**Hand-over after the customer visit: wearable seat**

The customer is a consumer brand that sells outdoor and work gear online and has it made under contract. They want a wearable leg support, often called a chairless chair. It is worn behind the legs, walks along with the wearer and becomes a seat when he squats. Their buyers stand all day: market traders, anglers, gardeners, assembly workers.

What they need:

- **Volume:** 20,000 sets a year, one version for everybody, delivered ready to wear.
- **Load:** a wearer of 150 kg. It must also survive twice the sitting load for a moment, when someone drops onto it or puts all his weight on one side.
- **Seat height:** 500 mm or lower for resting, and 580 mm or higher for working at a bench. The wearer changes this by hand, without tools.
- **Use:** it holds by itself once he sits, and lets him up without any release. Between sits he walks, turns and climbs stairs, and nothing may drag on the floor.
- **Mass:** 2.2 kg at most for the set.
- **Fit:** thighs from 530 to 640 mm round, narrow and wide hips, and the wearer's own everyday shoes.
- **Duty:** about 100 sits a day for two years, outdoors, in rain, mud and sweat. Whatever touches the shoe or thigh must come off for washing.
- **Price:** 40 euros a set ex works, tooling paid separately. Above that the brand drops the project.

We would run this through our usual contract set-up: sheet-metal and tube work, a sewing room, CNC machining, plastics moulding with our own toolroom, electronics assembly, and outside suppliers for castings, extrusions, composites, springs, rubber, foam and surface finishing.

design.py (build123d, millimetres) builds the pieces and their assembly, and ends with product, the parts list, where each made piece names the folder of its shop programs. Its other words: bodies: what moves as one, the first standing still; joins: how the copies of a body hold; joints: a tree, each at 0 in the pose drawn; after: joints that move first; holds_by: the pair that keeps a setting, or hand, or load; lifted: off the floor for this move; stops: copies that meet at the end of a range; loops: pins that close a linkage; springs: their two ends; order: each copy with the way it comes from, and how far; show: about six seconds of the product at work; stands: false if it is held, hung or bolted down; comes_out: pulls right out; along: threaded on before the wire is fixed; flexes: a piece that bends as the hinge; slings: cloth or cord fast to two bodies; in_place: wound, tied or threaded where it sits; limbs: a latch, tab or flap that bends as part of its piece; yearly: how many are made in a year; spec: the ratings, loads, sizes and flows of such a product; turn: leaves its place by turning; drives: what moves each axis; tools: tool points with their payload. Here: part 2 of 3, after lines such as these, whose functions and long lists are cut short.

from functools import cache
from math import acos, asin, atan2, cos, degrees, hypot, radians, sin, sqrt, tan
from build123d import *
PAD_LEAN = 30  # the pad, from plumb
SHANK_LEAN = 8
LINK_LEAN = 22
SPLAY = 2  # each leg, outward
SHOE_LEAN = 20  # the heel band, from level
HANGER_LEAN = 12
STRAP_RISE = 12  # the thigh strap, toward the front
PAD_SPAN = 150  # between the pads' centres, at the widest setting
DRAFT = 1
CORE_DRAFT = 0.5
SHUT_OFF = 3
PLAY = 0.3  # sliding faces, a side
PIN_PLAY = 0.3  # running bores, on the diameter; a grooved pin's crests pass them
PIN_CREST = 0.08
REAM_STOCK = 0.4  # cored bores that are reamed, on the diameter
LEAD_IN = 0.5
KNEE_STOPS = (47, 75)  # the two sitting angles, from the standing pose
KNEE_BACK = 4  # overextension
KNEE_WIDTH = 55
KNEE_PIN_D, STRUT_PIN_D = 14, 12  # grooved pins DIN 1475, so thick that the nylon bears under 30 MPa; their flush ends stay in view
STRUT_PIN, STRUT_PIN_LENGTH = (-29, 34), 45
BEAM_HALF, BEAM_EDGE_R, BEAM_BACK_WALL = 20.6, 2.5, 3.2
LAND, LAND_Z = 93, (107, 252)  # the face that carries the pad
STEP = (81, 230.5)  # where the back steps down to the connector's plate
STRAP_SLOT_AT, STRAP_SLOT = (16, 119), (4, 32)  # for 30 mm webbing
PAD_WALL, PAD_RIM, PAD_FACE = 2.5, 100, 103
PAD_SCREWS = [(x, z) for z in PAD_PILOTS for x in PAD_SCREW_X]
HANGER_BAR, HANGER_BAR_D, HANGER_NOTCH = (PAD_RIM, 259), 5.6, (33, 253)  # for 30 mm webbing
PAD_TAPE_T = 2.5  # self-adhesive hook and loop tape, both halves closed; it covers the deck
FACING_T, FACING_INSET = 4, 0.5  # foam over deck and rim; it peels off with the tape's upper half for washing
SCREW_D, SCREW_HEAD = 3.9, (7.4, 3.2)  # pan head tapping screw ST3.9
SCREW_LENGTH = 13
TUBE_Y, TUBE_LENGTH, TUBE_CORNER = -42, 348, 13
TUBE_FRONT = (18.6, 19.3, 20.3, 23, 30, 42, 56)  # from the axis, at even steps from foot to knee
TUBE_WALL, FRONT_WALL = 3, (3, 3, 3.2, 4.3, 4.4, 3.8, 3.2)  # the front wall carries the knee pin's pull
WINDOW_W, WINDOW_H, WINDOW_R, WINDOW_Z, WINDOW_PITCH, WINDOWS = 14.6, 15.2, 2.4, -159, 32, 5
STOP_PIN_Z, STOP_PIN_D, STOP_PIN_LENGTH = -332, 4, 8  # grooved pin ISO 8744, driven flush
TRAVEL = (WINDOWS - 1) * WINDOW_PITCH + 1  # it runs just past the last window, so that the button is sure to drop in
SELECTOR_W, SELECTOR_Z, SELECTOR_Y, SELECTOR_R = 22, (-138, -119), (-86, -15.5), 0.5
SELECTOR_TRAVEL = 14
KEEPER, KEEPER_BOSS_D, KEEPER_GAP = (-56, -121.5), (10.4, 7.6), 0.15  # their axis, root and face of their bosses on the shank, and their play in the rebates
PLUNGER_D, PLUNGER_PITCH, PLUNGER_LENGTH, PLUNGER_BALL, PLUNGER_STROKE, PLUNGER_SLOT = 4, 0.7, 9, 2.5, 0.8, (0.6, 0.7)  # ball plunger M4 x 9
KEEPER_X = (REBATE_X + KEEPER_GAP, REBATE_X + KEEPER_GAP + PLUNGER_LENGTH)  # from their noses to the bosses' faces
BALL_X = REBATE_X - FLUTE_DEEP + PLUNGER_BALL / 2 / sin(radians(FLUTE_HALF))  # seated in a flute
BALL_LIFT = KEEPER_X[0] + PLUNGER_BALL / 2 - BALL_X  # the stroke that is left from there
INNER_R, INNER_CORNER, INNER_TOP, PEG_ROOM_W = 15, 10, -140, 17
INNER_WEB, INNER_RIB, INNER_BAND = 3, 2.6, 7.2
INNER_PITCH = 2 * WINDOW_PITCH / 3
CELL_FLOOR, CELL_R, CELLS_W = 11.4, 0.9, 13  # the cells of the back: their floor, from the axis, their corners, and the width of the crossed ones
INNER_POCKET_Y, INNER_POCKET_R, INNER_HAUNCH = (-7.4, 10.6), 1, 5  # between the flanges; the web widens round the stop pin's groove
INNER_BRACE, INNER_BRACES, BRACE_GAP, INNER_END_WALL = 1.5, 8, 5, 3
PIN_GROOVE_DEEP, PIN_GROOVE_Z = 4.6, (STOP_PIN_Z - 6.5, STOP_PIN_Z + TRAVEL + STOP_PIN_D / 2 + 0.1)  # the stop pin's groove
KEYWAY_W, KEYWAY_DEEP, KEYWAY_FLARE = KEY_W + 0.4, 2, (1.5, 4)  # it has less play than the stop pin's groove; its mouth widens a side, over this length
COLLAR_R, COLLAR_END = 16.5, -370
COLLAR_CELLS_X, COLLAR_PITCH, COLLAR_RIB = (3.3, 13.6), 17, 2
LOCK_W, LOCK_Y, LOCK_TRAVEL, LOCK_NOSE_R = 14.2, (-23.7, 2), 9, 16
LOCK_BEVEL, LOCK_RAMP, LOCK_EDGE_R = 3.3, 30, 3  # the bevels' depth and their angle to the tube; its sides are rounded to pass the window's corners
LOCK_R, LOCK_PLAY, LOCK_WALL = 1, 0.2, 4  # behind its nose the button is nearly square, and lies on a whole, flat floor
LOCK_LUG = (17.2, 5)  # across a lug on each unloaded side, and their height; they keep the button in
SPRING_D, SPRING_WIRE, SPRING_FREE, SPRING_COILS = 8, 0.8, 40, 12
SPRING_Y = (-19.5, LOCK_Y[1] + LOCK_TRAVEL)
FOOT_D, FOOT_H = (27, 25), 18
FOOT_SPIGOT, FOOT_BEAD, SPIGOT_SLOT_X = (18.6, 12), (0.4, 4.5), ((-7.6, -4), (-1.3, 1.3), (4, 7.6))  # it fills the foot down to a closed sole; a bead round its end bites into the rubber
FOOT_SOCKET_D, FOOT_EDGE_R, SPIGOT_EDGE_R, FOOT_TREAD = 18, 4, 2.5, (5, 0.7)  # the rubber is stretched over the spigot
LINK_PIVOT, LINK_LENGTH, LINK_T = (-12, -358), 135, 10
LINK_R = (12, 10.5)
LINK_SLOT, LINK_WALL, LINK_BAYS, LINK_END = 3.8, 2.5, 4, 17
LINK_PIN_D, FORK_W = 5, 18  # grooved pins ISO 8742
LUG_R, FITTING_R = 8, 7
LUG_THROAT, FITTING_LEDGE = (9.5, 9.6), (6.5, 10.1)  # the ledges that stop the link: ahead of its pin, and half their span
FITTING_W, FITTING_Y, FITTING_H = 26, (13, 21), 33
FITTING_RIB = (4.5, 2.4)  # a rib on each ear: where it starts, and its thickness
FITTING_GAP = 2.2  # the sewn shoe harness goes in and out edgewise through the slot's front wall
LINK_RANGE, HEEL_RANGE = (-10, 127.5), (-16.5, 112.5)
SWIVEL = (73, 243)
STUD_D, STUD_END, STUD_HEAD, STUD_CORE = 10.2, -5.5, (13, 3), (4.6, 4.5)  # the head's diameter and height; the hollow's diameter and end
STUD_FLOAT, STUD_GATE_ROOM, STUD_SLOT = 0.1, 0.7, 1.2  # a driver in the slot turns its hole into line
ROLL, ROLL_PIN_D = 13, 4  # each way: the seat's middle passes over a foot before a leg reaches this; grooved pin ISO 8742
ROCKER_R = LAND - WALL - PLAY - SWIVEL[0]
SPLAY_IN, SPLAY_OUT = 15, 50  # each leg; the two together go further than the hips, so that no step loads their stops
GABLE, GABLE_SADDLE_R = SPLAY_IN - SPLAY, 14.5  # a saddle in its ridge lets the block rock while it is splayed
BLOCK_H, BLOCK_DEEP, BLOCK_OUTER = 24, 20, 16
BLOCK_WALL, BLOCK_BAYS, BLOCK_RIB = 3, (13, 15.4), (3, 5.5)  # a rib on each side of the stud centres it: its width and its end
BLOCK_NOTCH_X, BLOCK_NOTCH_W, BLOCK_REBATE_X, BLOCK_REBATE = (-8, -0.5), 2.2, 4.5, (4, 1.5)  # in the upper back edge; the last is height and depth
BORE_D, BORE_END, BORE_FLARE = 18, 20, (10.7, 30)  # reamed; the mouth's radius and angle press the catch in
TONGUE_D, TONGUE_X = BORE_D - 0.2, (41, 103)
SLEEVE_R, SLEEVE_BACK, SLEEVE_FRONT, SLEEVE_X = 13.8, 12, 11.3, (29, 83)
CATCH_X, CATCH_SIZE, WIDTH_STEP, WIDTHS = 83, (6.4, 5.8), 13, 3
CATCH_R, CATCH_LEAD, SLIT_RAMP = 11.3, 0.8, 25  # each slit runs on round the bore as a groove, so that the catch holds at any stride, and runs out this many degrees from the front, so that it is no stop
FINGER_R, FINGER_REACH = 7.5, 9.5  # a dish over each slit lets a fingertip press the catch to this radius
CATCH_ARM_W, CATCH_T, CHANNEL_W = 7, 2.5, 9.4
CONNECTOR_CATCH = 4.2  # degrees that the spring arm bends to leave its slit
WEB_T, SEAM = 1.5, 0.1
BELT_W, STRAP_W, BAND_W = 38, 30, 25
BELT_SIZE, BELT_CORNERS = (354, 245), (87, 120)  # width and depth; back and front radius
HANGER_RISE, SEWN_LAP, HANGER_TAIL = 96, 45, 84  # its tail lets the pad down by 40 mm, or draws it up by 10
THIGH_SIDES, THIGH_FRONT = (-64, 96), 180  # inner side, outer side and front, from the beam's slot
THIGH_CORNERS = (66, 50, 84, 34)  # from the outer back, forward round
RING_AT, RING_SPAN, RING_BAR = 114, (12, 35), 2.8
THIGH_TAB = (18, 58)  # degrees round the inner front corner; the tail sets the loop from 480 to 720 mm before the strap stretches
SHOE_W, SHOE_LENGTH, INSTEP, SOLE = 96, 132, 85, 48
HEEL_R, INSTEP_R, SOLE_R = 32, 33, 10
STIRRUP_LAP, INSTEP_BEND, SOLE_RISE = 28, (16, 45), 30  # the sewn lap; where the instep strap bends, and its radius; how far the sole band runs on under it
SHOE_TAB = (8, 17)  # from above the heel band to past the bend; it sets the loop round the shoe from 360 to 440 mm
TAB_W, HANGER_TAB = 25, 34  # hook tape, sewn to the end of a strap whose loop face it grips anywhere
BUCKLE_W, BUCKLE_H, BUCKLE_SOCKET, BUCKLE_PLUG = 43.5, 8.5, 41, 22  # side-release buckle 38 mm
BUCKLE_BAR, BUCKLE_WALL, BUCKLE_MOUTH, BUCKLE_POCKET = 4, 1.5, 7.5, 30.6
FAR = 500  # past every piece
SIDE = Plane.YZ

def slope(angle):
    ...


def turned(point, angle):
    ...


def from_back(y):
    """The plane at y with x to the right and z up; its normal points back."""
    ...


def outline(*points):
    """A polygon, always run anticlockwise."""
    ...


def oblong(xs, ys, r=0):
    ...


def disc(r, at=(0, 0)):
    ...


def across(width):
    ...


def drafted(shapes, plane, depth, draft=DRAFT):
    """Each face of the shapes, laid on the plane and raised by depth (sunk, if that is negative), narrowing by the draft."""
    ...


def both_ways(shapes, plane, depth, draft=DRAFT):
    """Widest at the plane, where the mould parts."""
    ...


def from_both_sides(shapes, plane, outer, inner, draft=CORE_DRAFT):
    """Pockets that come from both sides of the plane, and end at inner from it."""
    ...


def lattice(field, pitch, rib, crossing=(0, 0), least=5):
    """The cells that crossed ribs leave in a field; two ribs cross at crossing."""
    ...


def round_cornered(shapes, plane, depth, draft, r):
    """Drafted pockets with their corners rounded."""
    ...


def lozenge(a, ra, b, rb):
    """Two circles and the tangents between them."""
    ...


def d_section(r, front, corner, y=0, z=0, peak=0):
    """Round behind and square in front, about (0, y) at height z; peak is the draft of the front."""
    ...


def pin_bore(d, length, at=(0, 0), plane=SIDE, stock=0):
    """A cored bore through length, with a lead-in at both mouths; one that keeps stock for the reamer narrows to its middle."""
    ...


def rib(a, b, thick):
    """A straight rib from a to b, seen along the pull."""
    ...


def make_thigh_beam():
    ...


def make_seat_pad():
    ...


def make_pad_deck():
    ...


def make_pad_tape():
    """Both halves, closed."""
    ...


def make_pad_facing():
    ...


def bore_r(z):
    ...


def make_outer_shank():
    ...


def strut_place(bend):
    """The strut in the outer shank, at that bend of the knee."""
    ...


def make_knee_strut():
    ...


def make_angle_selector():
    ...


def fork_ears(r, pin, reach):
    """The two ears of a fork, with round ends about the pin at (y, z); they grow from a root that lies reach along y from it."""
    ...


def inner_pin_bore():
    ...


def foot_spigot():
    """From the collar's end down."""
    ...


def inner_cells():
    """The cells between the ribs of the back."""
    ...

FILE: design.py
def inner_pockets():
    """The pockets of the right side: a shallow one beside the lock, and deep ones between a zigzag of braces."""
    (back, front), out, web = INNER_POCKET_Y, INNER_R + 5, INNER_WEB / 2
    top, low, ends = WINDOW_Z - LOCK_W / 2 - LOCK_WALL, -TUBE_LENGTH + 1, (back - 1, front + 1)
    haunch = outline((0, front - INNER_HAUNCH - web), (INNER_HAUNCH + web + 1, front + 1), (0, front + 1))
    levels = [top - k * INNER_PITCH for k in range(INNER_BRACES + 1)]
    with BuildSketch() as bays:
        add(oblong(INNER_POCKET_Y, (low, top)))
        add([rib((ends[k % 2], a - BRACE_GAP / 2), (ends[1 - k % 2], b + BRACE_GAP / 2), INNER_BRACE) for k, (a, b) in enumerate(zip(levels, levels[1:]))], mode=Mode.SUBTRACT)
    with BuildPart() as pockets:
        add(round_cornered(bays.faces(), SIDE.offset(out), web - out, CORE_DRAFT, INNER_POCKET_R))
        extrude(Pos(0, 0, PIN_GROOVE_Z[0] - web) * haunch, PIN_GROOVE_Z[1] - PIN_GROOVE_Z[0] + 2 * web, dir=(0, 0, 1), mode=Mode.SUBTRACT)
        add(drafted([oblong(INNER_POCKET_Y, (top + INNER_END_WALL, INNER_TOP - INNER_END_WALL), INNER_POCKET_R)], SIDE.offset(out), LOCK_W / 2 + LOCK_WALL - out, DRAFT))
    return pockets.part.translate((0, TUBE_Y, 0))


def peg_room():
    """In the top, for the strut's peg; it is open to the back, and its walls lean for the mould's shut-off."""
    low, out = WINDOW_Z + LOCK_W / 2 + INNER_RIB, INNER_R + 1
    return drafted([oblong(across(PEG_ROOM_W), (low, INNER_TOP + INNER_END_WALL), CELL_R + 1)], from_back(TUBE_Y - out), -out - SPRING_Y[1], SHUT_OFF)


def keyway():
    """Down the front, from the top to the collar."""
    half, top, (wider, lead) = KEYWAY_W / 2, INNER_TOP + LEAD_IN, KEYWAY_FLARE
    side = [(half, -TUBE_LENGTH), (half, top - lead), (half + wider, top)]
    return drafted([outline(*side, *[(-x, z) for x, z in side[::-1]])], from_back(TUBE_Y + INNER_R + 0.2), KEYWAY_DEEP + 0.2)


def collar_cells():
    """Two crosses and a slot between them, in the collar's back."""
    row = (COLLAR_END + INNER_RIB, -TUBE_LENGTH - COLLAR_RIB)
    cells = [oblong(across(2 * (COLLAR_CELLS_X[0] - COLLAR_RIB)), row, 0.5)]
    for hand in (-1, 1):
        xs = [hand * x for x in COLLAR_CELLS_X]
        cells += lattice(oblong(xs, row), COLLAR_PITCH, COLLAR_RIB, (sum(xs) / 2, sum(row) / 2), 3)
    return cells


def fork_cells():
    """Between the fork's ears and beside them."""
    z = LINK_PIVOT[1]
    beside = [oblong((hand * (FORK_W / 2 + 0.4), hand * (COLLAR_CELLS_X[1] - 0.4)), (COLLAR_END + INNER_RIB, -TUBE_LENGTH - COLLAR_RIB), 0.5) for hand in (-1, 1)]
    return [oblong(across(LINK_T - 0.4), (z - LUG_THROAT[1] + INNER_RIB, z + LUG_THROAT[1] - INNER_RIB), 0.8), *beside]


@cache
def make_inner_shank():
    middle, out, lock = from_back(TUBE_Y), COLLAR_R + 1, across(LOCK_W + 2 * LOCK_PLAY)
    lock_pocket = [Pos(0, WINDOW_Z) * shape for shape in (oblong(lock, lock, LOCK_R), oblong(*[across(size + 4 * PLAY) for size in LOCK_LUG], 0.6))]
    y, z = LINK_PIVOT
    r = STOP_PIN_D / 2 + 0.5
    groove = lozenge((0, PIN_GROOVE_Z[0] + r), r, (0, PIN_GROOVE_Z[1] - r), r)
    with BuildPart() as shank:
        extrude(d_section(INNER_R, INNER_R, INNER_CORNER, TUBE_Y, -TUBE_LENGTH), TUBE_LENGTH + INNER_TOP, dir=(0, 0, 1))
        chamfer(shank.faces().sort_by(Axis.Z)[-1].edges(), 2 * LEAD_IN)
        loft([d_section(COLLAR_R - less, COLLAR_R - less, INNER_CORNER + 3, TUBE_Y, level) for less, level in ((0, -TUBE_LENGTH), (1, COLLAR_END))])  # the collar
        add(fork_ears(LUG_R, LINK_PIVOT, TUBE_Y + 11 - y))
        with BuildSketch(SIDE):  # the throat, whose ledges stop the link
            add(oblong((TUBE_Y + 10, y - LUG_THROAT[0]), (z - LUG_THROAT[1], z + LUG_THROAT[1])))
            add(disc(LINK_R[0] + 0.4, LINK_PIVOT), mode=Mode.SUBTRACT)
        extrude(amount=LINK_T / 2 + PLAY, both=True)
        add(round_cornered(inner_cells(), middle.offset(out), CELL_FLOOR - out, DRAFT, CELL_R), mode=Mode.SUBTRACT)
        add([inner_pockets(), inner_pockets().mirror(SIDE)], mode=Mode.SUBTRACT)
        add(drafted(collar_cells(), middle.offset(out), INNER_WEB / 2 - out, CORE_DRAFT), mode=Mode.SUBTRACT)
        add(drafted(fork_cells(), from_back(y), y - TUBE_Y - INNER_WEB / 2, CORE_DRAFT), mode=Mode.SUBTRACT)
        add(drafted(lock_pocket, middle.offset(INNER_R + 0.5), -INNER_R - 0.5 - SPRING_Y[1], CORE_DRAFT), mode=Mode.SUBTRACT)
        add(drafted([disc(SPRING_D / 2 - SPRING_WIRE - 0.4, (0, WINDOW_Z))], middle.offset(-SPRING_Y[1]), 3, 8))  # the spring's seat
        add(drafted([groove], middle.offset(-INNER_R - 0.2), PIN_GROOVE_DEEP + 0.2), mode=Mode.SUBTRACT)  # its round end seats the stop pin
        add([*peg_room(), *keyway()], mode=Mode.SUBTRACT)
        add(both_ways([oblong(across(4 * out), (COLLAR_END, INNER_TOP))], middle, 4 * out, CORE_DRAFT), mode=Mode.INTERSECT)
        add(Pos(0, TUBE_Y, COLLAR_END) * foot_spigot())
        add(drafted([oblong(xs, (COLLAR_END - 1, COLLAR_END + COLLAR_RIB)) for xs in SPIGOT_SLOT_X[::2]], middle.offset(-out), out, CORE_DRAFT), mode=Mode.SUBTRACT)  # cores the roots of the ears
        add(inner_pin_bore(), mode=Mode.SUBTRACT)
    return shank.part


def lug_seat(z):
    """Where the button's lugs meet the bore at a window, from the tube's axis."""
    return -sqrt(bore_r(z - LOCK_LUG[1] / 2) ** 2 - (LOCK_LUG[0] / 2) ** 2)


def lock_crown(y, z):
    """A level section of the nose at z, with its crown at y."""
    with BuildSketch(Plane.XY.offset(z)) as section:
        add(disc(LOCK_NOSE_R, (0, y + LOCK_NOSE_R)))
        add(oblong(across(LOCK_W + 2 * LOCK_PLAY), (-FAR, 0)), mode=Mode.INTERSECT)
        fillet(section.vertices().sort_by(Axis.Y)[:2], LOCK_EDGE_R)
    return section.sketch


@cache
def make_lock_button():
    """About its own axis, y; the nose points back, and the body tapers as its pocket does."""
    (nose, base), shoulder, square = LOCK_Y, lug_seat(WINDOW_Z), across(LOCK_W)
    crest, end = LOCK_W / 2 - LOCK_BEVEL / slope(LOCK_RAMP), WINDOW_H / 2
    foot = nose + (end - crest) * slope(LOCK_RAMP)
    with BuildPart() as button:
        extrude(from_back(shoulder) * oblong(square, square, WINDOW_R - 0.1), shoulder - nose + 1)
        loft([lock_crown(y, z) for y, z in ((foot, -end), (nose, -crest), (nose, crest), (foot, end))], ruled=True, mode=Mode.INTERSECT)
        add(drafted([oblong(square, square, LOCK_R), oblong(*[across(size) for size in LOCK_LUG], 0.5)], from_back(shoulder), shoulder - base, CORE_DRAFT))
        add(drafted([disc(SPRING_D / 2 + 0.5)], from_back(base), base - SPRING_Y[0], CORE_DRAFT), mode=Mode.SUBTRACT)
    return button.part


@cache
def make_lock_spring():
    with BuildPart() as spring:
        with BuildSketch():
            Circle(SPRING_D / 2)
            Circle(SPRING_D / 2 - SPRING_WIRE, mode=Mode.SUBTRACT)
        extrude(amount=SPRING_Y[1] - SPRING_Y[0])
    return spring.part


@cache
def make_foot():
    """Its top lies at z = 0."""
    r, floor = FOOT_SOCKET_D / 2, -FOOT_SPIGOT[1]
    with BuildPart() as foot:
        with BuildSketch(Plane.XZ) as section:
            add(outline((0, floor), (0, -FOOT_H), (FOOT_D[1] / 2, -FOOT_H), (FOOT_D[0] / 2, 0), (r + 1, 0), (r + 0.1, -1), (r, floor)))
            sole, socket = (row.sort_by(Axis.X)[-1] for row in section.vertices().group_by(Axis.Y)[:2])
            fillet(sole, FOOT_EDGE_R)
            fillet(section.vertices().sort_by_distance(socket)[0], SPIGOT_EDGE_R - 0.5)
            add(disc(FOOT_TREAD[1], (FOOT_TREAD[0], -FOOT_H)), mode=Mode.SUBTRACT)
        revolve(axis=Axis.Z)
    return foot.part


# Heel link and heel fitting


def link_pin_bores():
    return [pin_bore(LINK_PIN_D, LINK_T, (0, z)) for z in (0, -LINK_LENGTH)]


@cache
def make_heel_link():
    """It hangs from its upper pin; the channel opens forward."""
    out, eye = LINK_R[0] + 1, LINK_PIN_D / 2 + 3
    bay = (LINK_LENGTH - 2 * LINK_END + LINK_WALL) / LINK_BAYS
    bays = [oblong(across(LINK_SLOT), (-LINK_END - k * bay, LINK_WALL - LINK_END - (k + 1) * bay)) for k in range(LINK_BAYS)]
    ends = [oblong(across(LINK_SLOT), row) for row in ((LINK_WALL - LINK_END, out), (LINK_END - LINK_WALL - LINK_LENGTH, -LINK_LENGTH - out))]
    with BuildPart() as link:
        extrude(SIDE * lozenge((0, 0), LINK_R[0], (0, -LINK_LENGTH), LINK_R[1]), LINK_T, both=True)
        add(both_ways([oblong(across(LINK_T), (-LINK_LENGTH - 2 * out, 2 * out))], Plane.XZ, out, CORE_DRAFT), mode=Mode.INTERSECT)
        with BuildPart(mode=Mode.SUBTRACT):
            add(drafted(bays, from_back(out), out + LINK_R[1] - LINK_WALL, CORE_DRAFT))
            add(from_both_sides(ends, Plane.XZ, out, 1.5))
            with Locations((0, 0, 0), (0, 0, -LINK_LENGTH)):
                Cylinder(eye, LINK_T, rotation=(0, 90, 0), mode=Mode.SUBTRACT)
        add(link_pin_bores(), mode=Mode.SUBTRACT)
    return link.part


@cache
def make_heel_fitting():
    """About its pin; the heel band runs through the slot."""
    back, front = FITTING_Y
    middle = (back + front) / 2
    with BuildPart() as fitting:
        add(both_ways([oblong(FITTING_Y, across(FITTING_H), 2.5)], SIDE, FITTING_W / 2, CORE_DRAFT))
        add(fork_ears(FITTING_R, (0, 0), back + 1))
        with BuildPart():  # a rib on each ear
            start, thick = FITTING_RIB
            add(drafted([oblong((start, back + 1), across(thick))], SIDE.offset(FORK_W / 2 - 1), (FITTING_W - FORK_W) / 2 + 1, 2 * DRAFT))
            extrude(outline((0, start), (FORK_W / 2 + 0.5, start), (FITTING_W / 2 - 0.5, back + 1), (0, back + 1)), thick, both=True, mode=Mode.INTERSECT)
            mirror(about=SIDE)
        reach, inner = FITTING_LEDGE
        add(both_ways([oblong((reach, back + 1), (side * inner, side * (inner + 3))) for side in (-1, 1)], SIDE, LINK_T / 2 + PLAY, CORE_DRAFT))
        add(from_both_sides([oblong((middle - WEB_T, middle + WEB_T), across(BAND_W + 2), 1)], SIDE, FITTING_W / 2, 0), mode=Mode.SUBTRACT)
        add(from_both_sides([oblong((middle, front + 1), across(FITTING_GAP))], SIDE, FITTING_W / 2, 0), mode=Mode.SUBTRACT)
        add(pin_bore(LINK_PIN_D + PIN_PLAY, FORK_W), mode=Mode.SUBTRACT)
    return fitting.part


# Pad connector; each half is drawn about its swivel, with y square to the pad


def past_corner(hand, angle, distance):
    """All that lies beyond a line across the block's lower outer corner."""
    return Rot(0, 0, -hand * angle) * oblong(across(2 * BLOCK_H), (-distance, -BLOCK_H))


def rocker():
    """The block seen along its pin. It is round toward the beam's plate, between two flats that end the roll."""
    lean, half = ROLL - degrees(PLAY / BEAM_HALF), BLOCK_DEEP / 2
    ridge = ROCKER_R / cos(radians(lean))
    foot = (ridge - half) / slope(lean)
    with BuildSketch() as sketch:
        add(outline((-FAR, -half), (FAR, -half), (FAR, half), (foot, half), (0, ridge), (-foot, half), (-FAR, half)))
        fillet(sketch.vertices().sort_by(Axis.Y)[-1], ROCKER_R)
    return sketch.sketch


def roll_pin_bore():
    return pin_bore(ROLL_PIN_D + PIN_PLAY, BLOCK_H, plane=Plane.XY)


def connector_block(hand, length, hollow):
    """The block that swivels and rocks on the beam, cored as far as hollow; hand is the way to the other leg."""
    half, stop, front = BLOCK_DEEP / 2, SPLAY_OUT + SPLAY - GABLE, from_back(ROCKER_R + 1)
    step = STEP[0] - SWIVEL[0]
    rim, (rebate_h, rebate_deep), (rib_w, rib_end) = BLOCK_H / 2 - (ROCKER_R + 1) * slope(DRAFT), BLOCK_REBATE, BLOCK_RIB
    bays = [oblong((hand * a, hand * b), across(BLOCK_H - 2 * BLOCK_WALL), 1.5) for a, b in ((BLOCK_WALL - BLOCK_OUTER, BLOCK_BAYS[0]), (BLOCK_BAYS[1], hollow))]
    ribs = [oblong(across(rib_w), (side * STUD_D / 2, side * (BLOCK_H / 2 - 1)), 0.6) for side in (-1, 1)]
    notches = [(x - BLOCK_NOTCH_W / 2, x + BLOCK_NOTCH_W / 2) for x in BLOCK_NOTCH_X] + [(BLOCK_REBATE_X, length - 2 * BLOCK_WALL)]
    with BuildPart() as block:
        add(both_ways([oblong((-hand * BLOCK_OUTER, hand * length), across(BLOCK_H), 4)], Plane.XZ, ROCKER_R + 1))
        extrude(rocker(), BLOCK_H, both=True, mode=Mode.INTERSECT)
        fillet(block.faces().sort_by(Axis.Y)[0].edges(), 3.5)
        add(drafted([oblong((hand * a, hand * b), (BLOCK_H / 2 - rebate_h, BLOCK_H)) for a, b in notches], from_back(-half), -rebate_deep), mode=Mode.SUBTRACT)
        add(drafted([past_corner(hand, angle, rim) for angle in (stop / 2, stop)], front, ROCKER_R + 1 - step + BLOCK_OUTER * slope(ROLL)), mode=Mode.SUBTRACT)  # it turns past the beam's step
        add(drafted(bays, front, ROCKER_R + 1 + half - BLOCK_WALL), mode=Mode.SUBTRACT)
        add(drafted(ribs, from_back(2 - half), 2 - half - rib_end, CORE_DRAFT))
        add(roll_pin_bore(), mode=Mode.SUBTRACT)
    return block.part

@cache
def make_swivel_stud():
    """Along y, about the middle of its pin; it goes through the beam from the front."""
    (head_d, head_h), (core_d, core_end), seat = STUD_HEAD, STUD_CORE, LAND + STUD_FLOAT - SWIVEL[0]
    with BuildPart() as stud:
        with Locations(from_back(seat)):
            Cone(STUD_D / 2, STUD_D / 2 - (seat - STUD_END) * slope(CORE_DRAFT), seat - STUD_END, align=(Align.CENTER, Align.CENTER, Align.MIN))
        chamfer(stud.faces().sort_by(Axis.Y)[0].edges(), 2 * LEAD_IN)
        add(drafted([disc(head_d / 2)], from_back(seat), -head_h))
        add(drafted([disc(core_d / 2)], from_back(seat + head_h), seat + head_h - core_end), mode=Mode.SUBTRACT)
        add(drafted([oblong(across(STUD_SLOT), across(2 * head_d))], from_back(seat + head_h), STUD_SLOT), mode=Mode.SUBTRACT)
        add(pin_bore(ROLL_PIN_D, STUD_D - 1, plane=Plane.XY), mode=Mode.SUBTRACT)
    return stud.part


def tongue_channel():
    return drafted([oblong((TONGUE_X[0] + 1, TONGUE_X[1] - BLOCK_WALL), across(CHANNEL_W))], from_back(TONGUE_D / 2), TONGUE_D - CATCH_T, CORE_DRAFT)


@cache
def make_connector_tongue():
    r, (root, tip) = TONGUE_D / 2, TONGUE_X
    catch_end = CATCH_X + CATCH_SIZE[0] / 2
    with BuildPart() as catch:
        with Locations(SIDE.offset(CATCH_X)):
            Cylinder(CATCH_R, CATCH_SIZE[0])
        chamfer(catch.edges().filter_by(GeomType.CIRCLE), CATCH_LEAD)  # once a fingertip has pressed it down to these, it rides under
        add(drafted([oblong((root, tip), across(CATCH_SIZE[1]))], from_back(1 - r), r), mode=Mode.INTERSECT)
    with BuildPart() as tongue:
        with Locations(SIDE.offset(root - 1.5)):
            Cylinder(r, tip - root + 1.5, align=(Align.CENTER, Align.CENTER, Align.MIN))
        chamfer(tongue.edges().sort_by(Axis.X)[-1], 1)
        add(both_ways([oblong((0, tip - 0.02), across(2 * TONGUE_D))], Plane.XZ, TONGUE_D), mode=Mode.INTERSECT)
        with BuildPart(mode=Mode.SUBTRACT):  # the channel, and the gap round the spring arm
            add(tongue_channel())
            add(drafted([oblong((root + 1, catch_end + 1.3), across(CHANNEL_W - 0.2))], from_back(-r - 1), -CATCH_T - 1, CORE_DRAFT))
            add(drafted([oblong((root - 2, catch_end + 0.1), across(CATCH_ARM_W))], from_back(CATCH_T - r), CATCH_T + 2), mode=Mode.SUBTRACT)
        add(catch.part)
        add(connector_block(1, root, root - BLOCK_WALL))
    return tongue.part


def sleeve_core():
    """The bore as it is moulded, with its flared mouth."""
    (flare, angle), r, mouth = BORE_FLARE, (BORE_D - REAM_STOCK) / 2, SIDE.offset(-SLEEVE_X[1])
    with BuildPart() as core:
        add(drafted([disc(r)], mouth, SLEEVE_X[1] - BORE_END, CORE_DRAFT))
        add(drafted([disc(flare)], mouth, (flare - r + 1) / slope(angle), angle))
    return core.part


def sleeve_slits():
    """One for each width, open to the back."""
    r, wide = CATCH_R + PLAY, CATCH_SIZE[0] + 2 * PLAY
    places = [CATCH_X - PAD_SPAN + k * WIDTH_STEP for k in range(WIDTHS)]
    ramp = [(0, 1.5 * r), turned((BORE_D / 2 - LEAD_IN, 0), SLIT_RAMP)]
    with BuildPart() as slits:
        add(drafted([Pos(x, 0) * oblong(across(wide + 0.2), across(2 * r + 2 * SLEEVE_R * slope(CORE_DRAFT))) for x in places], from_back(-SLEEVE_R), -2 * SLEEVE_R, CORE_DRAFT))
        with BuildSketch(SIDE):
            Circle(r)
            add(outline(*ramp, *[(y, -z) for y, z in ramp[::-1]]), mode=Mode.INTERSECT)
            add(oblong((-FAR, 0), across(FAR)))
        extrude(amount=-FAR, mode=Mode.INTERSECT)
        with Locations(*[(x, -FINGER_REACH - FINGER_R) for x in places]):
            Cylinder(FINGER_R, 2 * r)
    return slits.part


def sleeve_moulding():
    with BuildPart() as sleeve:
        with BuildSketch(SIDE.offset(-SLEEVE_X[1])):
            SlotOverall(2 * SLEEVE_R, 2 * SLEEVE_FRONT, rotation=90)
            split(bisect_by=Plane.YZ)
            Ellipse(SLEEVE_BACK, SLEEVE_R)
        extrude(amount=SLEEVE_X[1] - SLEEVE_X[0])
        add(connector_block(-1, SLEEVE_X[0] + 2, SLEEVE_X[0] - BLOCK_WALL))
        add([sleeve_core(), sleeve_slits()], mode=Mode.SUBTRACT)
    return sleeve.part


@cache
def make_connector_sleeve():
    r = BORE_D / 2
    with BuildPart() as sleeve:
        add(sleeve_moulding())
        with BuildSketch():
            add(outline((-SLEEVE_X[1], 0), (-SLEEVE_X[1], r), (-BORE_END, r), (r * slope(31) - BORE_END, 0)))
        revolve(axis=Axis.X, mode=Mode.SUBTRACT)
    return sleeve.part


# Harness. A strap's path lists its two ends (x, y, 0) and, between them, the circles (x, y, r) that it wraps: to the left where r > 0.

LAYER = WEB_T + SEAM
FOLD = 1.5 * WEB_T  # the tightest turn of the webbing's middle
EASE = 4  # where a fold closes onto its seam


def straights(path):
    """Each straight of a path: start, end and heading."""
    runs = []
    for (ax, ay, ra), (bx, by, rb) in zip(path, path[1:]):
        heading = degrees(atan2(by - ay, bx - ax) - asin((rb - ra) / hypot(bx - ax, by - ay)))
        left = Vector(turned((0, 1), heading))
        runs.append((Vector(ax, ay) - left * ra, Vector(bx, by) - left * rb, heading))
    return runs


def wraps(path):
    """The angle through which a path turns at each circle."""
    runs = straights(path)
    return [(after[2] - before[2]) % (360 if r > 0 else -360) for before, after, (_, _, r) in zip(runs, runs[1:], path[1:])]


def webbing(path, width):
    runs = straights(path)
    with BuildPart() as strap:
        with BuildSketch():
            with BuildLine():
                aside = lambda point, heading, way: point + Vector(turned((0, way * WEB_T / 2), heading))
                for way in (-1, 1):
                    for start, end, heading in runs:
                        Line(aside(start, heading, way), aside(end, heading, way))
                    for (_, end, heading), (x, y, _), angle in zip(runs, path[1:], wraps(path)):
                        CenterArc((x, y), (arm := aside(end, heading, way) - Vector(x, y)).length, degrees(atan2(arm.Y, arm.X)), angle)
                for point, heading in (runs[0][::2], runs[-1][1:]):
                    Line(aside(point, heading, -1), aside(point, heading, 1))
            make_face()
        extrude(amount=width / 2, both=True)
    return strap.part


def off_circle(centre, r, angle, way):
    """A strap's end, just past the point where it leaves a circle at that angle; way is 1 if it runs out anticlockwise."""
    point = Vector(centre) + Vector(turned((r, 2 * way), angle))
    return (point.X, point.Y, 0)


def on_hanger(x, y):
    """A point beside the hanger's leaning run, from the pad's bar."""
    return turned((x + HANGER_BAR_D / 2 + SEAM + WEB_T / 2, y), -HANGER_LEAN)


def belt_loop():
    """The middle of the belt's back, from the pad's bar."""
    x, y = on_hanger(-20, HANGER_RISE)
    return (x + 20 + FOLD, y + BELT_W / 2 + 4)


def hanger_path():
    """From the tail with the hook tape, round the pad's bar, to the loop that is sewn round the belt."""
    x, y = belt_loop()
    return [
        (*on_hanger(-2 * WEB_T, HANGER_TAIL), 0), (*on_hanger(-2 * WEB_T - EASE, 14), -EASE), (0, 0, HANGER_BAR_D / 2 + SEAM + WEB_T / 2),
        (*on_hanger(-20, HANGER_RISE), 20), (x, y + BELT_W / 2 - 0.6, -FOLD), (x + FOLD - EASE, y - BELT_W / 2 - 1, -EASE),
        (*on_hanger(LAYER + EASE, HANGER_RISE - 8), EASE), (*on_hanger(LAYER, HANGER_RISE - 8 - SEWN_LAP), 0),
    ]


def belt_path():
    """From the end that is sewn to the buckle's socket, round the back, to the tail beyond the plug."""
    (width, deep), (back_r, front_r) = BELT_SIZE, BELT_CORNERS
    back, front = width / 2 - back_r, width / 2 - front_r
    base = deep + LAYER
    socket_bar, plug_bar, wrap = BUCKLE_BAR / 2 - BUCKLE_SOCKET, BUCKLE_PLUG - 2.5 * BUCKLE_BAR, 3.8
    return [
        off_circle((-front, deep - front_r), front_r + LAYER, 115, 1), (-front, deep - front_r, -front_r - LAYER), (-front + 5, base + EASE, EASE), (socket_bar, base + BUCKLE_H / 2, -wrap),
        (socket_bar + wrap - FOLD, deep + FOLD, -FOLD), (-front, deep - front_r, front_r), (-back, back_r, back_r), (back, back_r, back_r), (front, deep - front_r, front_r),
        (plug_bar - wrap + FOLD, deep + FOLD, -FOLD), (plug_bar, base + 5.6, -wrap), (plug_bar + wrap + FOLD, base + FOLD, FOLD), (front, deep - front_r, -front_r - LAYER),
        (width / 2 + LAYER, back_r + 5, 0),
    ]


def thigh_corners():
    (inner, outer), back = THIGH_SIDES, (STRAP_SLOT[0] - WEB_T) / 2 - 2 * SEAM
    a, b, c, d = THIGH_CORNERS
    return [(outer - a, back + a), (outer - b, THIGH_FRONT - b), (inner + c, THIGH_FRONT - c), (inner + d, back + d)]


def thigh_path():
    """From the tail with the hook tape, through the ring, round the thigh and through the beam, to the end that is sewn to the ring."""
    (a, b, c, d), (ra, rb, rc, rd), outer = thigh_corners(), THIGH_CORNERS, THIGH_SIDES[1]
    front_bar, back_bar, tail = RING_AT + RING_SPAN[0] / 2, RING_AT - RING_SPAN[0] / 2, 2 * WEB_T
    return [
        off_circle(c, rc + tail, 90 + THIGH_TAB[1], 1), (*c, -rc - tail), (*b, -rb - tail), (outer + FOLD, front_bar, -FOLD), (*b, rb), (*c, rc), (*d, rd), (*a, ra),
        (outer + FOLD, back_bar, -FOLD), (outer + LAYER + EASE, back_bar - 2 * EASE, EASE), (*a, -ra - LAYER), off_circle(a, ra + LAYER, -5, -1),
    ]


def heel_path():
    x, y = SHOE_W / 2, sum(FITTING_Y) / 2 + WEB_T / 2 - 1.2 * SEAM
    end = SHOE_LENGTH + BAND_W / 2
    return [(-x, end, 0), (HEEL_R - x, y + HEEL_R, HEEL_R), (x - HEEL_R, y + HEEL_R, HEEL_R), (x, end, 0)]


def instep_path():
    """From the end that is sewn to the sole band to the end with the hook tape."""
    sewn, (bend, r) = SHOE_W / 2 + 2 * WEB_T, INSTEP_BEND
    free = sewn + WEB_T
    return [(-sewn, -STIRRUP_LAP / 2, 0), (r - sewn, bend, -r), (0, INSTEP - INSTEP_R, -INSTEP_R), (free - r, bend, -r), (free, SHOE_TAB[0], 0)]


def under_instep(layers, reach):
    """The bend and the end of a band that runs up so many layers under the instep strap's free end, and reach past its bend."""
    x, y, r = instep_path()[-2]
    _, foot, heading = straights(instep_path())[-2]
    end = foot - Vector(turned((reach, layers * WEB_T), heading))
    return [(x, y, -r - layers * WEB_T), (end.X, end.Y, 0)]


def sole_path():
    x = SHOE_W / 2 + WEB_T
    return [(-x, STIRRUP_LAP / 2, 0), (SOLE_R - x, SOLE_R - SOLE, SOLE_R), (x - SOLE_R, SOLE_R - SOLE, SOLE_R), *under_instep(2, SOLE_RISE)]


def make_waist_belt():
    return webbing(belt_path(), BELT_W)


def make_hanger():
    return webbing(hanger_path(), STRAP_W)


def make_thigh_strap():
    return webbing(thigh_path(), STRAP_W)


def make_heel_band():
    return webbing(heel_path(), BAND_W)


def make_sole_band():
    return webbing(sole_path(), BAND_W)


def make_instep_strap():
    return webbing(instep_path(), BAND_W)


# Bought parts


def make_pin(d, length):
    """Along x, about its middle; the middle third is grooved."""
    with BuildPart() as pin:
        Cylinder(d / 2, length, rotation=(0, 90, 0))
        chamfer(pin.edges().filter_by(GeomType.CIRCLE), d / 10)
        Cylinder((d + PIN_CREST) / 2, length / 3, rotation=(0, 90, 0))
    return pin.part


def make_stop_pin():
    """Its crests rise toward its outer end, which lies at z = 0."""
    below = (Align.CENTER, Align.CENTER, Align.MAX)
    with BuildPart() as pin:
        Cylinder(STOP_PIN_D / 2, STOP_PIN_LENGTH, align=below)
        chamfer(pin.edges().sort_by(Axis.Z)[0], STOP_PIN_D / 10)
        Cylinder((STOP_PIN_D + PIN_CREST) / 2, TUBE_WALL, align=below)
    return pin.part


def make_plunger_body():
    """Its nose lies at z = 0."""
    below, r, (slot_w, slot_deep) = (Align.CENTER, Align.CENTER, Align.MAX), PLUNGER_BALL / 2, PLUNGER_SLOT
    lip = 0.12 * r
    with BuildPart() as body:
        Cylinder(PLUNGER_D / 2, PLUNGER_LENGTH, align=below)
        chamfer(body.edges().filter_by(GeomType.CIRCLE), 0.08 * PLUNGER_D)
        Cylinder(sqrt(r * r - (r - PLUNGER_STROKE - lip) ** 2) + 0.02, lip, align=below, mode=Mode.SUBTRACT)  # rolled in, keeps the ball
        with Locations((0, 0, -lip)):
            Cylinder(r + 0.05, 0.6 * PLUNGER_LENGTH, align=below, mode=Mode.SUBTRACT)  # room for the spring
        with Locations((0, 0, slot_deep - PLUNGER_LENGTH)):
            Box(2 * PLUNGER_D, slot_w, slot_deep, align=below, mode=Mode.SUBTRACT)
    return body.part


def make_plunger_ball():
    with BuildPart() as ball:
        Sphere(PLUNGER_BALL / 2)
    return ball.part


def make_screw(length):
    (head_d, head_h), r = SCREW_HEAD, SCREW_D / 2
    with BuildPart() as screw:
        with BuildSketch(Plane.XZ):
            Polygon((0, -length), (0.4, -length), (r, 0.8 * SCREW_D - length), (r, 0), (head_d / 2, 0), (head_d / 2, 0.58 * head_h), (head_d / 3, head_h), (0, head_h), align=None)
        revolve(axis=Axis.Z)
        with Locations((0, 0, head_h)):  # cross recess
            Box(4, 0.9, 3.6, mode=Mode.SUBTRACT)
            Box(0.9, 4, 3.6, mode=Mode.SUBTRACT)
    return screw.part


def make_strap_ring():
    with BuildPart() as ring:
        with BuildSketch():
            RectangleRounded(*[span + RING_BAR for span in RING_SPAN], 3.5)
            RectangleRounded(*[span - RING_BAR for span in RING_SPAN], 0.7, mode=Mode.SUBTRACT)
        extrude(amount=RING_BAR / 2, both=True)
        fillet(ring.edges().group_by(Axis.Z)[0] + ring.edges().group_by(Axis.Z)[-1], 0.45 * RING_BAR)
    return ring.part


def make_thigh_fastener():
    corner, r = thigh_corners()[2], THIGH_CORNERS[2] + WEB_T
    return webbing([off_circle(corner, r, 90 + THIGH_TAB[0], -1), (*corner, r), off_circle(corner, r, 90 + THIGH_TAB[1], 1)], TAB_W)


def make_shoe_fastener():
    return webbing([(SHOE_W / 2 + 2 * WEB_T, SHOE_TAB[0], 0), *under_instep(1, SHOE_TAB[1])], TAB_W)


def make_hanger_fastener():
    return webbing([(*on_hanger(-WEB_T, y), 0) for y in (HANGER_TAIL - HANGER_TAB, HANGER_TAIL)], TAB_W)


def make_buckle_socket():
    """Its back lies on z = 0, and its mouth at x = 0."""
    bay = BUCKLE_POCKET - BUCKLE_MOUTH
    with BuildPart() as socket:
        with BuildSketch():
            add(oblong((-BUCKLE_SOCKET, 0), across(BUCKLE_W), 0.1 * BUCKLE_W))
            with Locations(*[(-BUCKLE_MOUTH - 0.45 * bay, side * 0.62 * BUCKLE_W) for side in (-1, 1)]):  # bays for the fingers
                Ellipse(0.42 * bay, 0.27 * BUCKLE_W, mode=Mode.SUBTRACT)
        extrude(amount=BUCKLE_H)
        with BuildSketch(Plane.XZ):
            Polygon((0, 0), (0, BUCKLE_H), (-0.7 * BUCKLE_POCKET, BUCKLE_H), (-BUCKLE_SOCKET, 0.72 * BUCKLE_H), (-BUCKLE_SOCKET, 0.28 * BUCKLE_H), (-0.7 * BUCKLE_POCKET, 0), align=None)
        extrude(amount=BUCKLE_W, both=True, mode=Mode.INTERSECT)
        with Locations((-BUCKLE_POCKET / 2, 0, BUCKLE_H / 2)):
            Box(BUCKLE_POCKET, 0.84 * BUCKLE_W, BUCKLE_H - 2 * BUCKLE_WALL, mode=Mode.SUBTRACT)
        with Locations((-BUCKLE_MOUTH - 0.43 * bay, 0, BUCKLE_H / 2)):
            Box(0.86 * bay, BUCKLE_W + 1, BUCKLE_H - 2 * BUCKLE_WALL, mode=Mode.SUBTRACT)
        with Locations((1.5 * BUCKLE_BAR - BUCKLE_SOCKET, 0)):
            Box(BUCKLE_BAR, BELT_W + 1, 3 * BUCKLE_H, mode=Mode.SUBTRACT)
    return socket.part


def make_buckle_plug():
    tip, arm, thick = BUCKLE_POCKET - 1, 0.42 * BUCKLE_W - 0.2, 0.09 * BUCKLE_W
    catch, belly = -BUCKLE_MOUTH - 0.2, -(BUCKLE_MOUTH + tip) / 2
    with BuildPart() as plug:
        with BuildSketch(Plane.XY.offset(BUCKLE_WALL + 0.2)):
            with BuildLine():
                Polyline((1, arm - thick), (1, arm), (catch, arm), (catch, BUCKLE_W / 2))
                Spline((catch, BUCKLE_W / 2), (belly, 0.47 * BUCKLE_W), (-tip, 0.24 * BUCKLE_W))
                Polyline((-tip, 0.24 * BUCKLE_W), (-tip, 0.17 * BUCKLE_W), (belly, arm - thick), (1, arm - thick))
            make_face()
            mirror(about=Plane.XZ)
            add(oblong((1 - 0.84 * tip, 1), across(0.12 * BUCKLE_W)))
        extrude(amount=BUCKLE_H - 2 * BUCKLE_WALL - 0.4)
        with BuildSketch(Plane.XZ):
            Polygon((0.1, 0), (0.2 * BUCKLE_PLUG, 0), (BUCKLE_PLUG, 0.3 * BUCKLE_H), (BUCKLE_PLUG, 0.7 * BUCKLE_H), (0.2 * BUCKLE_PLUG, BUCKLE_H), (0.1, BUCKLE_H), align=None)
        extrude(amount=BUCKLE_W / 2, both=True)
        fillet(plug.edges().group_by(Axis.X)[-1].filter_by(Axis.Z), 0.1 * BUCKLE_W)
        with Locations(*[(BUCKLE_PLUG - k * BUCKLE_BAR, 0) for k in (1.5, 3.5)]):
            Box(BUCKLE_BAR, BELT_W + 1, 3 * BUCKLE_H, mode=Mode.SUBTRACT)
    return plug.part


# Where the links stand. Each leg's frame has its origin at the knee pin.

PAD = Rot(PAD_LEAN, 0, 0)
SHANK = Rot(-SHANK_LEAN, 0, 0)
LINK = SHANK * Pos(0, *LINK_PIVOT) * Rot(SHANK_LEAN + LINK_LEAN, 0, 0)
SHOE = LINK * Pos(0, 0, -LINK_LENGTH) * Rot(-LINK_LEAN - SHOE_LEAN, 0, 0)
STRUT = SHANK * strut_place(0)
CONNECTOR = PAD * Pos(0, *SWIVEL)
HANGER = Pos(0, *turned(HANGER_BAR, PAD_LEAN)) * SIDE.location
STIRRUP = SHOE * Pos(0, SHOE_LENGTH, 0)
FORWARD, BACKWARD = Rot(-90, 0, 0), Rot(90, 0, 0)  # z turned to y, and away from it
LEFTWARD = Rot(0, -90, 0)  # z turned away from x, and x to z
HANDS = {"right": 1, "left": -1}


def splayed(hand):
    return Pos(hand * PAD_SPAN / 2, 0, 0) * CONNECTOR * Rot(0, -hand * SPLAY, 0) * CONNECTOR.inverse()


def spot(place, x=0, y=0, z=0):
    return list((place * Pos(x, y, z)).position)


def way(place, x=0, y=0, z=0):
    return list((place * Pos(x, y, z)).position - place.position)


FLOOR = Pos(0, 0, -min(spot(splayed(1) * STIRRUP, x, BAND_W / 2, -SOLE - WEB_T / 2)[2] for x in across(SHOE_W - SOLE_R)))
LEGS = [FLOOR * splayed(hand) for hand in HANDS.values()]
HALVES = [FLOOR * Pos(hand * PAD_SPAN / 2, 0, 0) * CONNECTOR for hand in HANDS.values()]
BELT = Pos(0, *spot(LEGS[0] * HANGER, *belt_loop())[1:])
BUCKLE = BELT * Pos(0, BELT_SIZE[1] + LAYER, 0) * FORWARD
THIGH_STRAPS = [leg * Pos(0, *STRAP_SLOT_AT) * Rot(STRAP_RISE, 0, 0) * Rot(0, 90 - 90 * hand, 0) for leg, hand in zip(LEGS, HANDS.values())]
STIRRUPS = [leg * STIRRUP * Rot(0, 0, 90 - 90 * hand) * BACKWARD for leg, hand in zip(LEGS, HANDS.values())]

if __name__ == "__main__":
    screw, link_pin = make_screw(SCREW_LENGTH), make_pin(LINK_PIN_D, FORK_W)
    stop_pin_seat = TUBE_Y + TUBE_FRONT[0] + (TUBE_FRONT[1] - TUBE_FRONT[0]) * (TUBE_LENGTH + STOP_PIN_Z) / (TUBE_LENGTH / (len(TUBE_FRONT) - 1))
    assembly = Compound(children=[
        *[leg * PAD * make_thigh_beam() for leg in LEGS],  # Thigh beam
        *[leg * PAD * make_seat_pad() for leg in LEGS],  # Seat pad
        *[leg * PAD * from_back(PAD_FACE).location * make_pad_deck() for leg in LEGS],  # Pad deck
        *[leg * PAD * from_back(PAD_FACE + PAD_TAPE_T).location * make_pad_tape() for leg in LEGS],  # Pad tape
        *[leg * PAD * from_back(PAD_FACE + PAD_TAPE_T + FACING_T).location * make_pad_facing() for leg in LEGS],  # Pad facing
        *[leg * PAD * Pos(x, LAND + PAD_WALL, z) * FORWARD * screw for leg in LEGS for x, z in PAD_SCREWS],  # Pad screw
        *[leg * SHANK * make_outer_shank() for leg in LEGS],  # Outer shank
        *[leg * make_pin(KNEE_PIN_D, KNEE_WIDTH) for leg in LEGS],  # Knee pin
        *[leg * STRUT * make_knee_strut() for leg in LEGS],  # Knee strut
        *[leg * STRUT * make_pin(STRUT_PIN_D, STRUT_PIN_LENGTH) for leg in LEGS],  # Strut pin
        *[leg * SHANK * make_angle_selector() for leg in LEGS],  # Angle selector
        *[leg * SHANK * Pos(-KEEPER_X[0] - STOP_PIN_LENGTH, *KEEPER) * LEFTWARD * make_stop_pin() for leg in LEGS],  # Selector pin
        *[leg * SHANK * Pos(KEEPER_X[0], *KEEPER) * LEFTWARD * make_plunger_body() for leg in LEGS],  # Plunger body
        *[leg * SHANK * Pos(BALL_X, *KEEPER) * make_plunger_ball() for leg in LEGS],  # Plunger ball
        *[leg * SHANK * make_inner_shank() for leg in LEGS],  # Inner shank
        *[leg * SHANK * Pos(0, TUBE_Y, WINDOW_Z) * make_lock_button() for leg in LEGS],  # Lock button
        *[leg * SHANK * Pos(0, TUBE_Y + SPRING_Y[0], WINDOW_Z) * FORWARD * make_lock_spring() for leg in LEGS],  # Lock spring
        *[leg * SHANK * Pos(0, stop_pin_seat, STOP_PIN_Z) * FORWARD * make_stop_pin() for leg in LEGS],  # Stop pin
        *[leg * SHANK * Pos(0, TUBE_Y, COLLAR_END) * make_foot() for leg in LEGS],  # Foot
        *[leg * LINK * make_heel_link() for leg in LEGS],  # Heel link
        *[leg * place * link_pin for leg in LEGS for place in (LINK, SHOE)],  # Link pin
        *[leg * SHOE * make_heel_fitting() for leg in LEGS],  # Heel fitting
        HALVES[0] * make_connector_sleeve(),  # Connector sleeve-1
        HALVES[1] * make_connector_tongue(),  # Connector tongue-1
        *[half * make_swivel_stud() for half in HALVES],  # Swivel stud
        *[half * LEFTWARD * make_pin(ROLL_PIN_D, BLOCK_H) for half in HALVES],  # Roll pin
        *[leg * SHOE * make_heel_band() for leg in LEGS],  # Heel band
        *[stirrup * make_sole_band() for stirrup in STIRRUPS],  # Sole band
        *[stirrup * make_instep_strap() for stirrup in STIRRUPS],  # Instep strap
        *[stirrup * make_shoe_fastener() for stirrup in STIRRUPS],  # Shoe fastener
        *[strap * make_thigh_strap() for strap in THIGH_STRAPS],  # Thigh strap
        *[strap * Pos(THIGH_SIDES[1] + FOLD, RING_AT, 0) * SIDE.location * make_strap_ring() for strap in THIGH_STRAPS],  # Strap ring
        *[strap * make_thigh_fastener() for strap in THIGH_STRAPS],  # Thigh fastener
        *[leg * HANGER * make_hanger() for leg in LEGS],  # Hanger
        *[leg * HANGER * make_hanger_fastener() for leg in LEGS],  # Hanger fastener
        BELT * make_waist_belt(),  # Waist belt-1
        BUCKLE * make_buckle_socket(),  # Buckle socket-1
        BUCKLE * make_buckle_plug(),  # Buckle plug-1
    ])

BLACK, GREY, CLOTH, NYLON = "#26282a plastic", "#504c49 plastic", "#1e1e20 fabric", "PA6-GF30"
MADE = {
    "Thigh beam": (NYLON, BLACK), "Seat pad": (NYLON, BLACK), "Pad deck": ("ABS", BLACK), "Pad tape": ("fabric", CLOTH), "Pad facing": ("foam", "#38393b foam"), "Outer shank": (NYLON, BLACK), "Knee strut": (NYLON, GREY),
    "Angle selector": ("aluminium A380", "#6b6763 paint"), "Inner shank": (NYLON, GREY), "Lock button": (NYLON, GREY), "Lock spring": ("stainless steel 304", "stainless steel"),
    "Foot": ("rubber EPDM", "black rubber"), "Heel link": (NYLON, BLACK), "Heel fitting": (NYLON, BLACK), "Connector sleeve": (NYLON, BLACK), "Connector tongue": (NYLON, BLACK), "Swivel stud": (NYLON, BLACK),
    **{name: ("fabric", CLOTH) for name in ("Heel band", "Sole band", "Instep strap", "Thigh strap", "Hanger", "Waist belt")},  # belt and hangers are nylon webbing, the rest woven elastic; hangers, thigh straps and sole bands have a loop face
}
STEEL_PIN = {"material": "free-cutting steel 11SMnPb30", "finish": "blackened steel"}
LIGHT_PIN = {"material": "aluminium 7075-T6", "finish": "#26282a anodised aluminium"}
PLUNGER = f"ball plunger M{PLUNGER_D} x {PLUNGER_LENGTH}, slot, 4 to 9 N, zinc-plated steel with a stainless ball and a nylon locking patch"
BOUGHT = {
    "Pad screw": {"bought": f"TAPPING {SCREW_D}x{SCREW_LENGTH}", "finish": "zinc steel"},
    "Knee pin": {"bought": f"centre-grooved pin DIN 1475 {KNEE_PIN_D} x {KNEE_WIDTH}, aluminium alloy, black hard anodised", **LIGHT_PIN, "grams": 23.6},
    "Strut pin": {"bought": f"centre-grooved pin DIN 1475 {STRUT_PIN_D} x {STRUT_PIN_LENGTH}, aluminium alloy, black hard anodised", **LIGHT_PIN, "grams": 14.2},
    "Link pin": {"bought": f"centre-grooved pin ISO 8742 {LINK_PIN_D} x {FORK_W}, steel, black zinc", **STEEL_PIN, "grams": 2.8},
    "Roll pin": {"bought": f"centre-grooved pin ISO 8742 {ROLL_PIN_D} x {BLOCK_H}, steel, black zinc", **STEEL_PIN, "grams": 2.4},
    **{name: {"bought": f"full-length grooved pin ISO 8744 {STOP_PIN_D} x {STOP_PIN_LENGTH}, steel, black zinc", **STEEL_PIN, "grams": 0.8} for name in ("Stop pin", "Selector pin")},
    "Plunger body": {"bought": PLUNGER, "material": "mild steel", "finish": "black zinc steel", "grams": 0.67,
                     "threads": [{"male": True, "d": PLUNGER_D, "pitch": PLUNGER_PITCH, "from": [0, 0, -PLUNGER_LENGTH], "to": [0, 0, 0]}]},
    "Plunger ball": {"bought": PLUNGER, "material": "stainless steel 420", "finish": "stainless steel", "grams": 0.06},
    "Strap ring": {"bought": "rectangular strap ring 30 mm, acetal, black", "material": "pom", "finish": "black plastic", "grams": 0.9},
    **{name: {"bought": f"hook tape {TAB_W} mm, sew-on, black", "material": "fabric", "finish": CLOTH, "grams": grams} for name, grams in (("Shoe fastener", 0.5), ("Thigh fastener", 0.6), ("Hanger fastener", 0.3))},
    **{name: {"bought": "side-release buckle 38 mm, acetal, black", "material": "pom", "finish": "black plastic", "grams": grams} for name, grams in (("Buckle socket", 6.4), ("Buckle plug", 5.6))},
}


def leg_copies(n, *names):
    """The copies of these pieces on leg n: 1 is the right, 2 the left."""
    each = {"Pad screw": len(PAD_SCREWS), "Link pin": 2}
    return [f"{name}-{(n - 1) * each.get(name, 1) + k + 1}" for name in names for k in range(each.get(name, 1))]


def leg_bodies(n, side):
    return {
        f"{side} shoe": leg_copies(n, "Heel fitting", "Heel band", "Sole band", "Instep strap", "Shoe fastener"),
        f"{side} heel link": leg_copies(n, "Heel link", "Link pin"),
        f"{side} inner shank": leg_copies(n, "Inner shank", "Foot", "Lock spring"),
        f"{side} lock button": leg_copies(n, "Lock button"),
        f"{side} outer shank": leg_copies(n, "Outer shank", "Stop pin", "Selector pin", "Plunger body"),
        f"{side} detent ball": leg_copies(n, "Plunger ball"),
        f"{side} selector": leg_copies(n, "Angle selector"),
        f"{side} strut": leg_copies(n, "Knee strut", "Strut pin"),
        f"{side} thigh": leg_copies(n, "Thigh beam", "Seat pad", "Pad deck", "Pad tape", "Pad facing", "Pad screw", "Knee pin", "Thigh strap", "Strap ring", "Thigh fastener", "Hanger", "Hanger fastener"),
        f"{side} swivel": leg_copies(n, "Swivel stud", "Roll pin"),
        f"{side} connector": [("Connector sleeve-1", "Connector tongue-1")[n - 1]],
    }


def leg_joins(n):
    pairs = [
        ("Pad deck", "Seat pad", "glue"), ("Pad tape", "Pad deck", "glue"), ("Pad facing", "Pad tape", "glue"),  # the foam comes off where the tape's two halves part
        ("Foot", "Inner shank", "press"),
        ("Knee pin", "Thigh beam", "press"), ("Strut pin", "Knee strut", "press"), ("Stop pin", "Outer shank", "press"), ("Link pin", "Heel link", "press"),
        ("Selector pin", "Outer shank", "press"), ("Roll pin", "Swivel stud", "press"),
        ("Heel band", "Sole band", "sew"), ("Instep strap", "Sole band", "sew"),
        ("Shoe fastener", "Instep strap", "sew"), ("Thigh fastener", "Thigh strap", "sew"), ("Hanger fastener", "Hanger", "sew"),
        ("Thigh strap", "Strap ring", "sew"),  # as at the buckle's socket, the webbing is sewn to itself round a bar
    ]
    return [[copy, f"{b}-{n}", how] for a, b, how in pairs for copy in leg_copies(n, a)]


def leg_joints(n, side):
    """The wearer's right shoe is the base: the chain runs up the right leg, across the connector and down the left."""
    leg, hand = LEGS[n - 1], HANDS[side]

    def chain(name, kind, lower, upper, at, axis, span, **more):
        on, moves = (lower, upper)[::hand]
        return {"name": f"{side} {name}", "type": kind, "on": f"{side} {on}", "moves": f"{side} {moves}", "at": at, "axis": [hand * v for v in axis], "range": list(span), "lifted": True, **more}

    def button(name, on, moves, z, travel, **more):
        return {"name": f"{side} {name}", "type": "slide", "on": f"{side} {on}", "moves": f"{side} {moves}", "at": spot(leg * SHANK, 0, TUBE_Y, z), "axis": way(leg * SHANK, y=1), "range": [0, travel], **more}

    return [
        chain("heel pivot", "hinge", "shoe", "heel link", spot(leg * SHOE), way(leg, x=1), HEEL_RANGE, holds_by="load"),
        chain("link pivot", "hinge", "heel link", "inner shank", spot(leg * LINK), way(leg, x=-1), LINK_RANGE, holds_by="load", after={f"{side} heel pivot": 90}),  # no latch: both pivots turn together, or the shank would meet the shoe
        chain("telescope", "slide", "inner shank", "outer shank", spot(leg * SHANK, 0, TUBE_Y, -TUBE_LENGTH), way(leg * SHANK, z=1), (0, TRAVEL),
              after={f"{side} height lock": LOCK_TRAVEL}, holds_by=leg_copies(n, "Lock button", "Outer shank")),
        chain("knee", "hinge", "outer shank", "thigh", spot(leg), way(leg, x=1), (-KNEE_BACK, KNEE_STOPS[1]), holds_by="load"),
        chain("splay", "hinge", "thigh", "swivel", spot(leg * CONNECTOR, y=LAND - SWIVEL[0]), way(leg * PAD, y=hand), (-SPLAY_IN, SPLAY_OUT), holds_by="load"),
        chain("roll", "hinge", "swivel", "connector", spot(HALVES[n - 1]), way(HALVES[n - 1], z=-hand), (-ROLL, ROLL), holds_by="load"),
        {"name": f"{side} strut", "type": "hinge", "on": f"{side} thigh", "moves": f"{side} strut", "at": spot(leg * STRUT), "axis": way(leg, x=1)},
        button("height lock", "inner shank", "lock button", WINDOW_Z, LOCK_TRAVEL),
        {"name": f"{side} selector detent", "type": "slide", "on": f"{side} outer shank", "moves": f"{side} detent ball", "at": spot(leg * SHANK, BALL_X, *KEEPER), "axis": way(leg, x=1), "range": [0, BALL_LIFT]},
        # The push or pull on the selector's head lifts the ball out of its flute by itself
        button("angle selector", "outer shank", "selector", sum(SELECTOR_Z) / 2, SELECTOR_TRAVEL, after={f"{side} selector detent": BALL_LIFT}, holds_by=leg_copies(n, "Angle selector", "Plunger ball")),
    ]


def leg_stops(n, side):
    stops = [
        ("heel pivot", HEEL_RANGE, "Heel link", "Heel fitting"), ("link pivot", LINK_RANGE, "Heel link", "Inner shank"),
        ("telescope", [0], "Inner shank", "Outer shank"), ("telescope", [TRAVEL], "Inner shank", "Stop pin"),
        ("knee", [-KNEE_BACK], "Thigh beam", "Outer shank"), ("knee", KNEE_STOPS[1:], "Knee strut", "Angle selector"),  # with the selector pushed in, the same two meet at the first angle
        ("height lock", [0], "Lock button", "Outer shank"), ("height lock", [LOCK_TRAVEL], "Lock button", "Inner shank"),
        ("angle selector", [0, SELECTOR_TRAVEL], "Angle selector", "Selector pin"),
    ]
    half = leg_bodies(n, side)[f"{side} connector"][0]
    return [{"joint": f"{side} {joint}", "at": at, "between": leg_copies(n, a, b)} for joint, ends, a, b in stops for at in ends] + [
        {"joint": f"{side} {joint}", "at": at, "between": [half, f"Thigh beam-{n}"]} for joint, ends in (("splay", (-SPLAY_IN, SPLAY_OUT)), ("roll", (-ROLL, ROLL))) for at in ends]

def leg_order(n, side):
    leg = LEGS[n - 1]
    put = lambda name, frame, travel, **towards: {"put": leg_copies(n, name), "from": way(leg * frame, **towards), "travel": travel}
    one = lambda copy, frame, travel, **towards: {"put": [copy], "from": way(leg * frame, **towards), "travel": travel}
    pins = leg_copies(n, "Link pin")
    return [
        {"put": [f"Inner shank-{n}"]},
        put("Foot", SHANK, 20, z=-1), put("Lock spring", SHANK, 35, y=-1), put("Lock button", SHANK, 30, y=-1),
        {**put("Outer shank", SHANK, 220, z=1), "aside": {f"Lock button-{n}": way(leg * SHANK, y=LOCK_TRAVEL)}},
        put("Stop pin", SHANK, 12, y=1), put("Angle selector", SHANK, 60, y=-1), put("Selector pin", SHANK, 15, x=-1),
        {"put": leg_copies(n, "Plunger body", "Plunger ball"), "from": way(leg, x=1), "travel": 15},
        {"group": f"{side} thigh", "steps": [
            {"put": [f"Thigh beam-{n}"]}, put("Swivel stud", PAD, 30, y=1), one(leg_bodies(n, side)[f"{side} connector"][0], PAD, 30, y=-1),
            {"put": leg_copies(n, "Roll pin"), "from": way(HALVES[n - 1], z=1), "travel": 30}, put("Seat pad", PAD, 15, y=1), put("Pad screw", PAD, 25, y=1),
            put("Pad deck", PAD, 10, y=1), put("Pad tape", PAD, 10, y=1), put("Pad facing", PAD, 10, y=1), put("Knee strut", PAD, 45, y=-1), put("Strut pin", PAD, 50, x=1),
        ]},
        one(f"@{side} thigh", SHANK, 125, z=1), put("Knee pin", PAD, 60, x=1),
        put("Heel link", SHANK, 30, y=1), one(pins[0], PAD, 25, x=1), put("Heel fitting", SHOE, 25, y=1), one(pins[1], PAD, 25, x=1),
    ]


def harness_order(n, side):
    """Each strap is sewn on the bench, then threaded; it comes off again for washing."""
    laid = lambda name, frame, travel, **towards: {"put": leg_copies(n, name), "from": way(frame, **towards), "travel": travel}
    stirrup = STIRRUPS[n - 1]
    sewn = {
        "shoe harness": [{"put": [f"Heel band-{n}"]}, laid("Sole band", stirrup, 35, z=-1), laid("Shoe fastener", stirrup, 10, x=1), laid("Instep strap", stirrup, 35, y=1)],
        "thigh strap": [{"put": [f"Thigh strap-{n}"]}, laid("Thigh fastener", THIGH_STRAPS[n - 1], 35, z=1)],
        "hanger": [{"put": [f"Hanger-{n}"]}, laid("Hanger fastener", LEGS[n - 1] * HANGER, 35, z=1)],
    }
    ring = {"put": [f"Strap ring-{n}"], "along": f"Thigh strap-{n}"}  # it comes sewn to the strap's far end
    return [*[step for name, steps in sewn.items() for step in ({"group": f"{side} {name}", "steps": steps}, {"put": [f"@{side} {name}"], "in_place": "threaded"})], ring]


def both_legs(**values):
    return {f"{side} {name.replace('_', ' ')}": value for side in HANDS for name, value in values.items()}


def sitting(bend, heels, links):
    """heels and links: the angles, right and left, that keep both shoes flat."""
    return {f"{side} {name}": angle for side, heel, link in zip(HANDS, heels, links) for name, angle in (("knee", bend), ("heel pivot", heel), ("link pivot", link))}


SIDES = list(enumerate(HANDS, 1))
NARROWEST = (WIDTHS - 1) * WIDTH_STEP
MIDDLE_HEIGHT = WINDOWS // 2 * WINDOW_PITCH
PRESSED = {**both_legs(height_lock=LOCK_TRAVEL, selector_detent=BALL_LIFT), "connector catch": CONNECTOR_CATCH}
